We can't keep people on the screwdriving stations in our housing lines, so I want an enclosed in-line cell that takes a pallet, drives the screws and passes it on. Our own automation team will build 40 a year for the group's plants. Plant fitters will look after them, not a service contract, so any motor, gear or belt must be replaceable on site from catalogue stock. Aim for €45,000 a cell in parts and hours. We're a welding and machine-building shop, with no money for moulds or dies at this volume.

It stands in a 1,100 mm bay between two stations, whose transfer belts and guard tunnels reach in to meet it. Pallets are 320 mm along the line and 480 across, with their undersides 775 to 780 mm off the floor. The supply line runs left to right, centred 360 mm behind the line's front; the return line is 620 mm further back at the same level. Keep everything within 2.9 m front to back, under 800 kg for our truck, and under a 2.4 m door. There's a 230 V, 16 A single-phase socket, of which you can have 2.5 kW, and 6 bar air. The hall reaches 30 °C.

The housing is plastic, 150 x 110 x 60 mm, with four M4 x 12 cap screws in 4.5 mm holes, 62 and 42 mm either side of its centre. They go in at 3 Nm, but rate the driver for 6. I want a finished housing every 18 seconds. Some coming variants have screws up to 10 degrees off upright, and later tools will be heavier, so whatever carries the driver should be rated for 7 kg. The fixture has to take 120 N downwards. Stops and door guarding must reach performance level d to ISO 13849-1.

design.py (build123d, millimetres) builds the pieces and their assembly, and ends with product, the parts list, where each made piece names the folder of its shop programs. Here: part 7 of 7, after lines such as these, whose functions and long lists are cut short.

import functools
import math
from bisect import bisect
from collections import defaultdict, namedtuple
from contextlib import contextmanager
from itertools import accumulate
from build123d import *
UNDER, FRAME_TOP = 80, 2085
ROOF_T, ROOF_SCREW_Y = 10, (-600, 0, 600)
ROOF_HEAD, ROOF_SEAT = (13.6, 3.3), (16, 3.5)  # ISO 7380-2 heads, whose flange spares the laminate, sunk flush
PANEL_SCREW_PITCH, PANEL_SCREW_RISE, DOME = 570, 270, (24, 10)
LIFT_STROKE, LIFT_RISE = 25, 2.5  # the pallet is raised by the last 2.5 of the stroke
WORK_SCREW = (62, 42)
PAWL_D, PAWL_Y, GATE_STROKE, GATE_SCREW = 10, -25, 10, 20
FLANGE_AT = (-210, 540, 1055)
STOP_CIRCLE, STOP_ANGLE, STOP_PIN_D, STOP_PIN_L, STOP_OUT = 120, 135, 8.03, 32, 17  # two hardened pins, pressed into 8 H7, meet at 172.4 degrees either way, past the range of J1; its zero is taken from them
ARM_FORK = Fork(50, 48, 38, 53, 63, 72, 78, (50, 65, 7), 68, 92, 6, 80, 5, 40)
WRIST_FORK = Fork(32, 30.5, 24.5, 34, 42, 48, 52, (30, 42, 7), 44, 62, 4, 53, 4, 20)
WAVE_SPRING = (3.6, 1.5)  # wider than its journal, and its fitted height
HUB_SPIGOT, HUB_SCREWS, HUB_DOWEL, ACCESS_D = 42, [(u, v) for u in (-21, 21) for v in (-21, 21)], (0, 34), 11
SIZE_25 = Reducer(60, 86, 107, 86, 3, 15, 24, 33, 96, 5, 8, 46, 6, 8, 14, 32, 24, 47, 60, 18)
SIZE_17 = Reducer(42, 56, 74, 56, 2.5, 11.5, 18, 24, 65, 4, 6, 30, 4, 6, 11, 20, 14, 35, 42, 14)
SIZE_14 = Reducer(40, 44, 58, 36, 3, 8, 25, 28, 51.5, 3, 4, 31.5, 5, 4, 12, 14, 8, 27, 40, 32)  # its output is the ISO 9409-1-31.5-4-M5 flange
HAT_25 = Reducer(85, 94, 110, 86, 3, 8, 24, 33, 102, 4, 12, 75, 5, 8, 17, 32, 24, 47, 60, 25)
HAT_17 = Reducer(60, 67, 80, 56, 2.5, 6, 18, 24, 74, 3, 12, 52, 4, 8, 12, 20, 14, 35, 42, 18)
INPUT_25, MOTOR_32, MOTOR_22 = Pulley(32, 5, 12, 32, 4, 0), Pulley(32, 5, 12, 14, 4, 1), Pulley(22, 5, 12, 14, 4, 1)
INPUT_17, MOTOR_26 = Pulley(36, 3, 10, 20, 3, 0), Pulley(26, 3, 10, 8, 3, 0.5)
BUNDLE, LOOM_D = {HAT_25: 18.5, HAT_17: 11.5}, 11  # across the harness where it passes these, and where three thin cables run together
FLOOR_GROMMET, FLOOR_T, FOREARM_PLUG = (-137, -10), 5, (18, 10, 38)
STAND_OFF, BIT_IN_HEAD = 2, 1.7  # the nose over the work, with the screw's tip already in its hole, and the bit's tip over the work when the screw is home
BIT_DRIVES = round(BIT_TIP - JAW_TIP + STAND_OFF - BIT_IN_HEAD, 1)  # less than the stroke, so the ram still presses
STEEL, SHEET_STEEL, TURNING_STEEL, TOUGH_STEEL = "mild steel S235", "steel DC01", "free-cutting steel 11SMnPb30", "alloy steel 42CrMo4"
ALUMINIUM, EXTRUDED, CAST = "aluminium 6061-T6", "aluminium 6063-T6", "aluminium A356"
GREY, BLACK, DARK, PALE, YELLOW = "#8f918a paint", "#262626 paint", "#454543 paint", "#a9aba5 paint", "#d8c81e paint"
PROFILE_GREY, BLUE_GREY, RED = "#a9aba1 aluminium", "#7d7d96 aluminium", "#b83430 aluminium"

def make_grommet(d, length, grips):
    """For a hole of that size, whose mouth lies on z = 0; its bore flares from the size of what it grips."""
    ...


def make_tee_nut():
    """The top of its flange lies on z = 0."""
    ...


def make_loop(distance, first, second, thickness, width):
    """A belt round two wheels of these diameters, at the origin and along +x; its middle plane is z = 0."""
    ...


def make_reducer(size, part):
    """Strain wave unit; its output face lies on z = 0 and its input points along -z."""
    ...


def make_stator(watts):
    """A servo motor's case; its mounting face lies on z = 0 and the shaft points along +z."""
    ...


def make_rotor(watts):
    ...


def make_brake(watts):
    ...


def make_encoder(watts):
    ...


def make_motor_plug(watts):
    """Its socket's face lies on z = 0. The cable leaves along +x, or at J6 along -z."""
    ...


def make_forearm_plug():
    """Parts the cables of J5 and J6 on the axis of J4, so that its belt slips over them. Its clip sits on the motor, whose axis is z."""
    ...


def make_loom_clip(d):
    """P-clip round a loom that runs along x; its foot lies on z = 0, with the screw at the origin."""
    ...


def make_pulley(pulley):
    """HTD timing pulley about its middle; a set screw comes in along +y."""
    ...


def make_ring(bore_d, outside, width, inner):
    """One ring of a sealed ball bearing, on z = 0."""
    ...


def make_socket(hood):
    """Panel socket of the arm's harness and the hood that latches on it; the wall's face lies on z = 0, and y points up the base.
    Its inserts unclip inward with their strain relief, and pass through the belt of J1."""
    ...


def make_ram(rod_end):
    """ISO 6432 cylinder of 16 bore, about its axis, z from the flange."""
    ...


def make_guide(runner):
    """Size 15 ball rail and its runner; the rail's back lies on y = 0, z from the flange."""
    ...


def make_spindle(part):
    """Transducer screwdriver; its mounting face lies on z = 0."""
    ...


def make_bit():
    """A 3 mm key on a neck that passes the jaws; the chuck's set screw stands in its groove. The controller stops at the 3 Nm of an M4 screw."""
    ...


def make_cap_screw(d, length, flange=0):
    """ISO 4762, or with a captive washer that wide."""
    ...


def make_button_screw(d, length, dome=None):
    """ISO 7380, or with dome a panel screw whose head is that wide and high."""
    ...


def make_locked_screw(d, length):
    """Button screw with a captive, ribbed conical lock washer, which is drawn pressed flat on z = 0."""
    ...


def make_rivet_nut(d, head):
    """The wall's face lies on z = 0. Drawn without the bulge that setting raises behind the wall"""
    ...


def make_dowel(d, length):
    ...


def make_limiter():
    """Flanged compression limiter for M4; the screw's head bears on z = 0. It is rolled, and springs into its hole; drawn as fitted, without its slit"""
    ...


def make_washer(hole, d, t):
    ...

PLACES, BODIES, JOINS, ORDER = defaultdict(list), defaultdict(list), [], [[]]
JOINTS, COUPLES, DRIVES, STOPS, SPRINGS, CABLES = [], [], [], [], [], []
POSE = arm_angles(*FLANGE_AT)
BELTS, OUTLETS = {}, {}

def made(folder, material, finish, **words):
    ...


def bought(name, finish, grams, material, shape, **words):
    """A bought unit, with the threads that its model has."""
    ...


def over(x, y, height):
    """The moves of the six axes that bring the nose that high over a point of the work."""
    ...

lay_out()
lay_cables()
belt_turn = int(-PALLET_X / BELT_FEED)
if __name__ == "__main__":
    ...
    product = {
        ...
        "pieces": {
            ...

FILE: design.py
            "Turntable": made("turntable", ALUMINIUM, "black aluminium"),
            "J4 hub": made("j4_hub", ALUMINIUM, YELLOW),
            "J6 plate": made("j6_plate", ALUMINIUM, "black aluminium"),
            "Arm trunnion": made("arm_trunnion", ALUMINIUM, "aluminium"),
            "Wrist trunnion": made("wrist_trunnion", ALUMINIUM, "aluminium"),
            "Motor plate 60": made("motor_plate_60", ALUMINIUM, "aluminium"),
            "Motor plate 40": made("motor_plate_40", ALUMINIUM, "aluminium"),
            "J1 cable sleeve": made("j1_cable_sleeve", "acetal (POM)", "black plastic"),
            "J4 cable sleeve": made("j4_cable_sleeve", "acetal (POM)", "black plastic"),
            "J1 grommet": bought("split cable grommet 26 with strain relief", "black rubber", 3, "rubber", make_grommet(HAT_25.bore + 2, 8, BUNDLE[HAT_25])),
            "J4 grommet": bought("split cable grommet 16 with strain relief", "black rubber", 1, "rubber", make_grommet(HAT_17.bore + 2, FLOOR_T, BUNDLE[HAT_17])),
            "Arm grommet": bought("split edge grommet 40, in which the cables turn freely", "black rubber", 4, "rubber", make_grommet(ARM_FORK.bore, 8, ARM_FORK.bore - 4)),
            "Wrist grommet": bought("split edge grommet 20, in which the cable turns freely", "black rubber", 1, "rubber", make_grommet(WRIST_FORK.bore, 6, WRIST_FORK.bore - 4)),
            "Elbow cover": made("elbow_cover", "PA12", YELLOW),
            "Cover sleeve": bought("split flanged compression limiter for M4, for a 6 hole", "zinc steel", 0.5, "steel", make_limiter()),
            "Harness socket": bought("heavy-duty connector size 10B with hood and locking lever, keyed, 20 contacts 250 V 16 A and 25 for signals", "#8a8c8c paint", 210, "aluminium", make_socket(False)),
            "Harness plug": bought("heavy-duty connector size 10B with hood and locking lever, keyed, 20 contacts 250 V 16 A and 25 for signals", "#8a8c8c paint", 260, "aluminium", make_socket(True)),
            "Forearm plug": bought("keyed in-line plug and socket, 16 contacts, 250 V 5 A, with strain reliefs and a clip for a 38 body", "black plastic", 16, "PA6", make_forearm_plug()),
            "Loom clip": bought("cushioned P-clip 18.5", "black plastic", 4, "PA6", make_loom_clip(BUNDLE[HAT_25])),
            "Small loom clip": bought("cushioned P-clip 11", "black plastic", 3, "PA6", make_loom_clip(LOOM_D)),
            "Blanking plug": bought("blind grommet 11", "black rubber", 1, "rubber", make_grommet(ACCESS_D, FLOOR_T, 0)),
            "Reducer 25 case": bought("strain wave reducer size 25, 50:1, with crossed roller bearing and seals", "steel", 850, "steel", make_reducer(SIZE_25, "case")),
            "Reducer 25 output": bought("strain wave reducer size 25, 50:1, with crossed roller bearing and seals", "steel", 330, "steel", make_reducer(SIZE_25, "output")),
            "Reducer 25 wave generator": bought("strain wave reducer size 25, 50:1, with crossed roller bearing and seals", "steel", 170, "steel", make_reducer(SIZE_25, "input")),
            "J1 reducer case": bought("strain wave reducer size 25, hat type, 50:1, with seals and a crossed roller bearing for 258 Nm", "steel", 800, "steel", make_reducer(HAT_25, "case")),
            "J1 reducer output": bought("strain wave reducer size 25, hat type, 50:1, with seals and a crossed roller bearing for 258 Nm", "steel", 600, "steel", make_reducer(HAT_25, "output")),
            "J1 reducer wave generator": bought("strain wave reducer size 25, hat type, 50:1, with seals and a crossed roller bearing for 258 Nm", "steel", 170, "steel", make_reducer(HAT_25, "input")),
            "J4 reducer case": bought("strain wave reducer size 17, hat type, 50:1, with seals and a crossed roller bearing for 124 Nm", "steel", 370, "steel", make_reducer(HAT_17, "case")),
            "J4 reducer output": bought("strain wave reducer size 17, hat type, 50:1, with seals and a crossed roller bearing for 124 Nm", "steel", 280, "steel", make_reducer(HAT_17, "output")),
            "J4 reducer wave generator": bought("strain wave reducer size 17, hat type, 50:1, with seals and a crossed roller bearing for 124 Nm", "steel", 60, "steel", make_reducer(HAT_17, "input")),
            "J2 reducer case": bought("strain wave reducer size 25, 100:1, with crossed roller bearing and seals, in oil for 7500 rpm", "steel", 850, "steel", make_reducer(SIZE_25, "case")),
            "J2 reducer output": bought("strain wave reducer size 25, 100:1, with crossed roller bearing and seals, in oil for 7500 rpm", "steel", 330, "steel", make_reducer(SIZE_25, "output")),
            "J2 reducer wave generator": bought("strain wave reducer size 25, 100:1, with crossed roller bearing and seals, in oil for 7500 rpm", "steel", 170, "steel", make_reducer(SIZE_25, "input")),
            "Reducer 17 case": bought("strain wave reducer size 17, 50:1, with crossed roller bearing and seals", "steel", 330, "steel", make_reducer(SIZE_17, "case")),
            "Reducer 17 output": bought("strain wave reducer size 17, 50:1, with crossed roller bearing and seals", "steel", 130, "steel", make_reducer(SIZE_17, "output")),
            "Reducer 17 wave generator": bought("strain wave reducer size 17, 50:1, with crossed roller bearing and seals", "steel", 60, "steel", make_reducer(SIZE_17, "input")),
            "Reducer 14 case": bought("strain wave reducer size 14, 50:1, with crossed roller bearing and seals", "blackened steel", 250, "steel", make_reducer(SIZE_14, "case")),
            "Reducer 14 output": bought("strain wave reducer size 14, 50:1, with crossed roller bearing and seals", "steel", 110, "steel", make_reducer(SIZE_14, "output")),
            "Reducer 14 wave generator": bought("strain wave reducer size 14, 50:1, with crossed roller bearing and seals", "steel", 40, "steel", make_reducer(SIZE_14, "input")),
            "Stator 600 W": bought("safety-encoder servo motor 200 V 600 W, 1.91 Nm, to 6700 rpm, with 24 V brake, batteryless multi-turn absolute encoder and keyed plug", "black paint", 1200, "steel", make_stator(600)),
            "Rotor 600 W": bought("safety-encoder servo motor 200 V 600 W, 1.91 Nm, to 6700 rpm, with 24 V brake, batteryless multi-turn absolute encoder and keyed plug", "steel", 390, "steel", make_rotor(600)),
            "Brake 600 W": bought("safety-encoder servo motor 200 V 600 W, 1.91 Nm, to 6700 rpm, with 24 V brake, batteryless multi-turn absolute encoder and keyed plug", "steel", 400, "steel", make_brake(600)),
            "Encoder 600 W": bought("safety-encoder servo motor 200 V 600 W, 1.91 Nm, to 6700 rpm, with 24 V brake, batteryless multi-turn absolute encoder and keyed plug", "red plastic", 80, "PBT-GF30", make_encoder(600)),
            "Plug 600 W": bought("safety-encoder servo motor 200 V 600 W, 1.91 Nm, to 6700 rpm, with 24 V brake, batteryless multi-turn absolute encoder and keyed plug", "black plastic", 20, "PBT-GF30", make_motor_plug(600)),
            "Stator 400 W": bought("safety-encoder servo motor 200 V 400 W, 1.27 Nm, to 6700 rpm, with 24 V brake, batteryless multi-turn absolute encoder and keyed plug", "black paint", 900, "steel", make_stator(400)),
            "Rotor 400 W": bought("safety-encoder servo motor 200 V 400 W, 1.27 Nm, to 6700 rpm, with 24 V brake, batteryless multi-turn absolute encoder and keyed plug", "steel", 300, "steel", make_rotor(400)),
            "Brake 400 W": bought("safety-encoder servo motor 200 V 400 W, 1.27 Nm, to 6700 rpm, with 24 V brake, batteryless multi-turn absolute encoder and keyed plug", "steel", 400, "steel", make_brake(400)),
            "Encoder 400 W": bought("safety-encoder servo motor 200 V 400 W, 1.27 Nm, to 6700 rpm, with 24 V brake, batteryless multi-turn absolute encoder and keyed plug", "red plastic", 80, "PBT-GF30", make_encoder(400)),
            "Plug 400 W": bought("safety-encoder servo motor 200 V 400 W, 1.27 Nm, to 6700 rpm, with 24 V brake, batteryless multi-turn absolute encoder and keyed plug", "black plastic", 20, "PBT-GF30", make_motor_plug(400)),
            "Stator 100 W": bought("safety-encoder servo motor 200 V 100 W, 0.32 Nm, to 6700 rpm, with 24 V brake, batteryless multi-turn absolute encoder and keyed plug", "black paint", 330, "steel", make_stator(100)),
            "Rotor 100 W": bought("safety-encoder servo motor 200 V 100 W, 0.32 Nm, to 6700 rpm, with 24 V brake, batteryless multi-turn absolute encoder and keyed plug", "steel", 100, "steel", make_rotor(100)),
            "Brake 100 W": bought("safety-encoder servo motor 200 V 100 W, 0.32 Nm, to 6700 rpm, with 24 V brake, batteryless multi-turn absolute encoder and keyed plug", "steel", 190, "steel", make_brake(100)),
            "Encoder 100 W": bought("safety-encoder servo motor 200 V 100 W, 0.32 Nm, to 6700 rpm, with 24 V brake, batteryless multi-turn absolute encoder and keyed plug", "red plastic", 40, "PBT-GF30", make_encoder(100)),
            "Plug 100 W": bought("safety-encoder servo motor 200 V 100 W, 0.32 Nm, to 6700 rpm, with 24 V brake, batteryless multi-turn absolute encoder and keyed plug", "black plastic", 8, "PBT-GF30", make_motor_plug(100)),
            "Stator 80 W": bought("safety-encoder servo motor 200 V 80 W, 0.255 Nm, to 9000 rpm, with 24 V brake, batteryless multi-turn absolute encoder and keyed plug", "black paint", 280, "steel", make_stator(80)),
            "Rotor 80 W": bought("safety-encoder servo motor 200 V 80 W, 0.255 Nm, to 9000 rpm, with 24 V brake, batteryless multi-turn absolute encoder and keyed plug", "steel", 90, "steel", make_rotor(80)),
            "Brake 80 W": bought("safety-encoder servo motor 200 V 80 W, 0.255 Nm, to 9000 rpm, with 24 V brake, batteryless multi-turn absolute encoder and keyed plug", "steel", 190, "steel", make_brake(80)),
            "Encoder 80 W": bought("safety-encoder servo motor 200 V 80 W, 0.255 Nm, to 9000 rpm, with 24 V brake, batteryless multi-turn absolute encoder and keyed plug", "red plastic", 40, "PBT-GF30", make_encoder(80)),
            "Plug 80 W": bought("safety-encoder servo motor 200 V 80 W, 0.255 Nm, to 9000 rpm, with 24 V brake, batteryless multi-turn absolute encoder and keyed plug", "black plastic", 5, "PBT-GF30", make_motor_plug(80)),
            "Pulley 32 on 32": bought("timing pulley HTD 5M, 32 teeth, bore 32", "aluminium", 35, "aluminium", make_pulley(INPUT_25)),
            "Pulley 32 on 14": bought("flanged timing pulley HTD 5M, 32 teeth, bore 14", "aluminium", 58, "aluminium", make_pulley(MOTOR_32)),
            "Pulley 22 on 14": bought("flanged timing pulley HTD 5M, 22 teeth, bore 14", "aluminium", 24, "aluminium", make_pulley(MOTOR_22)),
            "Pulley 36 on 20": bought("timing pulley HTD 3M, 36 teeth, bore 20", "aluminium", 14, "aluminium", make_pulley(INPUT_17)),
            "Pulley 26 on 8": bought("flanged timing pulley HTD 3M, 26 teeth, bore 8", "aluminium", 10, "aluminium", make_pulley(MOTOR_26)),
            "J1 belt": bought("timing belt HTD 5M-275-9", "black rubber", 9, "rubber", make_loop(*BELTS["J1"])),
            "J2 belt": bought("timing belt HTD 5M-385-9", "black rubber", 13, "rubber", make_loop(*BELTS["J2"])),
            "J3 belt": bought("timing belt HTD 5M-440-9", "black rubber", 15, "rubber", make_loop(*BELTS["J3"])),
            "J4 belt": bought("timing belt HTD 3M-174-8", "black rubber", 4, "rubber", make_loop(*BELTS["J4"])),
            "J5 belt": bought("timing belt HTD 3M-300-8", "black rubber", 6, "rubber", make_loop(*BELTS["J5"])),
            "Arm bearing inner": bought("ball bearing 6810 2RS", "steel", 18, "steel", make_ring(*ARM_FORK.bearing, True)),
            "Arm bearing outer": bought("ball bearing 6810 2RS", "steel", 32, "steel", make_ring(*ARM_FORK.bearing, False)),
            "Arm wave spring": bought("narrow wave spring for a 50 shaft, 3 high when free, 60 N at 1.5", "steel", 1, "stainless steel 304", make_washer(ARM_FORK.bearing[0] + 0.2, ARM_FORK.bearing[0] + WAVE_SPRING[0], WAVE_SPRING[1])),
            "Wrist bearing inner": bought("ball bearing 6806 2RS", "steel", 9, "steel", make_ring(*WRIST_FORK.bearing, True)),
            "Wrist bearing outer": bought("ball bearing 6806 2RS", "steel", 16, "steel", make_ring(*WRIST_FORK.bearing, False)),
            "Wrist wave spring": bought("narrow wave spring for a 30 shaft, 3 high when free, 40 N at 1.5", "steel", 1, "stainless steel 304", make_washer(WRIST_FORK.bearing[0] + 0.2, WRIST_FORK.bearing[0] + WAVE_SPRING[0], WAVE_SPRING[1])),
            "Adapter": made("adapter", ALUMINIUM, "#7c7c78 aluminium"),
            "Slide plate": made("slide_plate", ALUMINIUM, RED),
            "Nose holder": made("nose_holder", ALUMINIUM, RED),
            "Carriage": made("carriage", ALUMINIUM, RED),
            "Ram bracket": made("ram_bracket", ALUMINIUM, RED),
            "Spigot": made("spigot", TURNING_STEEL, "blackened steel"),
            "Ram": bought("air cylinder ISO 6432, 16 bore, 100 stroke, with two reed switches", "#7a7c7c paint", 95, "aluminium", make_ram(False)),
            "Ram piston": bought("air cylinder ISO 6432, 16 bore, 100 stroke, with two reed switches", "steel", 45, "steel", make_ram(True)),
            "Guide rail": bought("ball rail guide size 15, 270 long", "steel", 390, "steel", make_guide(False)),
            "Guide runner": bought("ball rail guide size 15, 270 long", "steel", 180, "steel", make_guide(True)),
            "Spindle": bought("transducer screwdriver spindle, 300 W motor, 6 Nm, 1100 rpm, bit chuck with set screw", "#d8442e paint", 820, "aluminium", make_spindle("body")),
            "Spindle shaft": bought("transducer screwdriver spindle, 300 W motor, 6 Nm, 1100 rpm, bit chuck with set screw", "steel", 260, "steel", make_spindle("shaft")),
            "Spindle collar": bought("transducer screwdriver spindle, 300 W motor, 6 Nm, 1100 rpm, bit chuck with set screw", "black aluminium", 25, "aluminium", make_spindle("collar")),
            "Spindle grip": bought("transducer screwdriver spindle, 300 W motor, 6 Nm, 1100 rpm, bit chuck with set screw", "#2a2c2a rubber", 20, "rubber", make_spindle("grip")),
            "Spindle plug": bought("transducer screwdriver spindle, 300 W motor, 6 Nm, 1100 rpm, bit chuck with set screw", "black plastic", 90, "PA6", make_spindle("plug")),
            "Bit": bought("hardened power bit for 3 mm sockets, with grooved 6.35 hexagon shank, 317 long", "steel", 68, "steel", make_bit()),
            "Bit bush": made("bit_bush", "phosphor bronze", "bronze"),
            "Nose": made("nose", TOUGH_STEEL, "blackened steel"),
            "Feed branch": made("feed_branch", TOUGH_STEEL, "blackened steel"),
            "Mouthpiece": made("mouthpiece", TOUGH_STEEL, "#5a3434 steel"),
            "Jaw": made("jaw", TOUGH_STEEL, "blackened steel"),
            "Jaw spring": made("jaw_spring", "spring steel", "steel"),
            "Nut M16": {"bought": "ISO4032 M16"},
            "Nut M5": {"bought": "ISO7040 M5"},
            "Washer M10": {"bought": "ISO7089 M10"},
            "Rivet nut M5": bought("knurled flush rivet nut M5", "zinc steel", 2, "steel", make_rivet_nut(5, False)),
            "Rivet nut M6": bought("knurled flush rivet nut M6", "zinc steel", 3, "steel", make_rivet_nut(6, False)),
            "Flat-head rivet nut M6": bought("knurled flat-head rivet nut M6", "zinc steel", 4, "steel", make_rivet_nut(6, True)),
            "Tee nut": bought("tee nut M8", "zinc steel", 6, "steel", make_tee_nut()),
            "Dowel 5x16": {"bought": "ISO2338 5x16"},
            "Dowel 3x20": {"bought": "ISO2338 3x20"},
            "Dowel 6x16": {"bought": "ISO2338 6x16"},
            "Dowel 8x24": {"bought": "ISO2338 8x24"},
            "Dowel 8x32": bought("hardened and ground oversize dowel pin 8.03 x 32", "steel", 13, "steel", make_dowel(STOP_PIN_D, STOP_PIN_L)),
            "Dome screw M8x10": bought("dome-head panel screw M8x10", "chrome", 22, "steel", make_button_screw(8, 10, DOME)),
            "Flanged button screw M6x20": bought("flanged button screw M6x20, ISO 7380-2", "zinc steel", 6, "steel", make_button_screw(6, 20, ROOF_HEAD)),
            "Flange screw M6x25": bought("socket screw M6x25 with captive washer", "zinc steel", 10, "steel", make_cap_screw(6, 25, 16)),
            "Flange screw M6x50": bought("socket screw M6x50 with captive washer", "zinc steel", 14, "steel", make_cap_screw(6, 50, 12)),
            "Flange screw M4x12": bought("socket screw M4x12 with captive washer", "zinc steel", 3, "steel", make_cap_screw(4, 12, 8.5)),
            "Flange screw M4x14": bought("socket screw M4x14 with captive washer", "zinc steel", 3, "steel", make_cap_screw(4, 14, 8.5)),
            "Button screw M4x12": {"bought": "ISO7380 M4x12", "finish": "blackened steel"},
            "Button screw M5x10": {"bought": "ISO7380 M5x10"},
            "Button screw M5x12": {"bought": "ISO7380 M5x12"},
            "Button screw M6x10": bought("button head screw M6x10 with captive ribbed lock washer", "zinc steel", 4, "steel", make_locked_screw(6, 10)),
            "Button screw M6x12": bought("button head screw M6x12 with captive ribbed lock washer", "zinc steel", 4, "steel", make_locked_screw(6, 12)),
            "Button screw M6x16": {"bought": "ISO7380 M6x16"},
            "Button screw M6x30": {"bought": "ISO7380 M6x30"},
            "Button screw M8x20": {"bought": "ISO7380 M8x20"},
            "Cap screw M3x6": {"bought": "ISO4762 M3x6"},
            "Cap screw M3x18": {"bought": "ISO4762 M3x18"},
            "Cap screw M3x32": {"bought": "ISO4762 M3x32"},
            "Cap screw M4x8": {"bought": "ISO4762 M4x8"},
            "Cap screw M4x10": {"bought": "ISO4762 M4x10"},
            "Cap screw M4x12": {"bought": "ISO4762 M4x12"},
            "Cap screw M4x14": {"bought": "ISO4762 M4x14"},
            "Cap screw M4x18": {"bought": "ISO4762 M4x18"},
            "Cap screw M4x25": {"bought": "ISO4762 M4x25"},
            "Cap screw M4x30": {"bought": "ISO4762 M4x30"},
            "Cap screw M5x12": {"bought": "ISO4762 M5x12"},
            "Cap screw M5x16": {"bought": "ISO4762 M5x16"},
            "Cap screw M5x18": {"bought": "ISO4762 M5x18"},
            "Cap screw M5x20": {"bought": "ISO4762 M5x20"},
            "Cap screw M5x22": {"bought": "ISO4762 M5x22"},
            "Cap screw M5x25": {"bought": "ISO4762 M5x25"},
            "Cap screw M5x35": {"bought": "ISO4762 M5x35"},
            "Cap screw M6x18": {"bought": "ISO4762 M6x18"},
            "Cap screw M6x20": {"bought": "ISO4762 M6x20"},
            "Cap screw M6x22": {"bought": "ISO4762 M6x22"},
            "Cap screw M6x25": {"bought": "ISO4762 M6x25"},
            "Cap screw M6x30": {"bought": "ISO4762 M6x30"},
            "Cap screw M6x40": {"bought": "ISO4762 M6x40"},
            "Cap screw M8x20": {"bought": "ISO4762 M8x20"},
            "Cap screw M8x25": {"bought": "ISO4762 M8x25"},
            "Cap screw M8x30": {"bought": "ISO4762 M8x30"},
            "Cap screw M8x50": {"bought": "ISO4762 M8x50"},
            "Cap screw M8x65": {"bought": "ISO4762 M8x65"},
            "Cap screw M8x100": {"bought": "ISO4762 M8x100"},
            "Cap screw M10x40": {"bought": "ISO4762 M10x40"},
            "Set screw M3x5": {"bought": "ISO4026 M3x5"},
            "Set screw M4x4": {"bought": "ISO4026 M4x4"},
            "Set screw M4x6": {"bought": "ISO4026 M4x6"},
            "Set screw M5x10": {"bought": "ISO4026 M5x10"},
            "Set screw M8x12": {"bought": "ISO4026 M8x12"},
        },
        "bodies": dict(BODIES),
        "joins": JOINS,
        "joints": JOINTS,
        "stops": STOPS,
        "springs": SPRINGS,
        "couples": COUPLES,
        "drives": DRIVES,
        "tools": [{"on": "Reducer 14 output-1", "at": list(FLANGE_AT), "payload_kg": 7}],  # the rated 7 kg include the 4.4 kg tool that is drawn
        # Supply rails and what hangs on them
        #   230 V 16 A, from the plug through its gland and the isolator to the 30 mA residual current breaker; its earth goes to both back plates, both cabinet doors and the frame's bare boss.
        #   230 V 10 A, through both contactors: the servo amplifier (1.2 kW), the two inverters (0.2 kW each) and the bowl feeder (60 W).
        #   230 V 4 A: the driver controller (0.4 kW), whose keypad stays lit while its safe-off holds the spindle. 230 V 6 A: the power supply.
        #   24 V 10 A, from the power supply through the fuses: safety relay and door magnets 2 A, PLC and lamps 2 A, network switch 1 A, the drives' logic and brakes 4 A,
        #     fan 1 A, valve board 1 A, sensors 1 A, pendant 1 A.
        #   Air, 6 bar: coupling, regulator, two-channel dump valve with soft start, valve bank; one valve each for the lift, the two gates, the bit slide and the blow feed.
        #     The bit slide's own regulator is set to 3.5 bar: it presses with 70 N, and J5 then holds 10 Nm of its rated 16.6.
        #     The slide sinks while the air is dumped. The soft start's needle is set to bring it home in about 3 s, before the valve opens fully; the arm waits for its reed switch.
        # Motors, brakes and encoders of J1 to J6: the amplifier's six outputs (200 V; J1 to J3 4.5 A and 16 A peak, J4 to J6 1.1 A and 4 A peak; brakes 24 V 0.4 A), by the 16 mm
        #   harness to the base's socket, where phases and earths take 20 contacts of 16 A, and brakes and two-wire encoders 24. From there one screened cable leads to each motor's plug:
        #   J1 to J3 4 x 0.75 mm2, J4 to J6 4 x 0.25 mm2, each with a brake pair and an encoder pair. The encoders count turns without a battery, and are rated to performance level d.
        # Spindle motor and transducer: the driver controller, by the hanging cable. Harness, spindle cable and motor cables each have an earth core, so no earth leads through a bearing or a slide.
        # Conveyor motors: one inverter each, by an 8 mm cable; run and safe-off signals reach the drives by the control cable between the cabinets.
        # Five valves: PLC outputs through the valve board, by a 7 mm cable. The feeder's run input and track sensor: the PLC, through the sensor box.
        # Both stop buttons, both door interlocks, the mode selector and the pendant's enabling switch: two channels each to the safety relay. It drops both contactors, both channels of the dump valve
        #   and the safe-off inputs of the spindle and the inverters; a delayed output frees the doors' magnets, by the interlocks' cables, once the arm stands.
        # In teach mode a door may be open: the enabling switch holds the contactors in, the arm is limited to 250 mm/s, and air, spindle, belts and feeder stay off. The pendant frees each brake.
        # Lit buttons, the ring sensor on the screw hose and the slide's reed switches: PLC inputs and outputs, by the pods' cables and by 4 mm leads.
        #   A pallet sensor on each gate and the lift's reed switches: PLC inputs, through the sensor box. The lift rises only when the station's sensor has the pallet at its pawl.
        # The side openings are closed by the neighbouring cells of the line.
        "cables": CABLES,
        # Screws in the arm, the tool, the hinges, the lift, the feeder and on shafts are set with medium thread locker
        "order": ORDER[0],
        "show": [
            {"move": {"pre-stop": GATE_STROKE}, "seconds": 0.2},
            {"move": {"line": belt_turn, "return": -belt_turn, **over(-WORK_SCREW[0], -WORK_SCREW[1], 60)}, "seconds": 1.5},
            {"move": {"pre-stop": 0, "lift": LIFT_STROKE - LIFT_RISE, **over(-WORK_SCREW[0], -WORK_SCREW[1], STAND_OFF)}, "seconds": 0.6},
            {"move": {"bit slide": BIT_DRIVES, "spindle": 6200}, "seconds": 1},
            {"move": {"bit slide": 0, **over(-WORK_SCREW[0], -WORK_SCREW[1], 50)}, "seconds": 0.4},
            {"move": {**over(WORK_SCREW[0], 0, 110), "J4": 12}, "seconds": 0.6},
            {"move": over(*WORK_SCREW, STAND_OFF), "seconds": 0.7},
            {"move": {"bit slide": BIT_DRIVES, "spindle": 12400}, "seconds": 1},
            {"move": {"bit slide": 0, "lift": 0, **over(*WORK_SCREW, 60)}, "seconds": 0.5},
            {"move": {**dict.fromkeys(POSE, 0), "station gate": GATE_STROKE}, "seconds": 0.6},
            {"move": {"line": 2 * belt_turn, "return": -2 * belt_turn}, "seconds": 1.6},
            {"move": {"main door": 100}, "seconds": 1},
        ],
        "spec": {
            "size": [None, None, FRAME_TOP + ROOF_T],
            "grams": 700000,
            "volts": 230,
            "watts": 2500,
            "loads": [{"joint": "spindle", "newton_metres": 6}, {"on": "Nest-1", "newtons": 120, "way": [0, 0, -1]}],
        },
    }
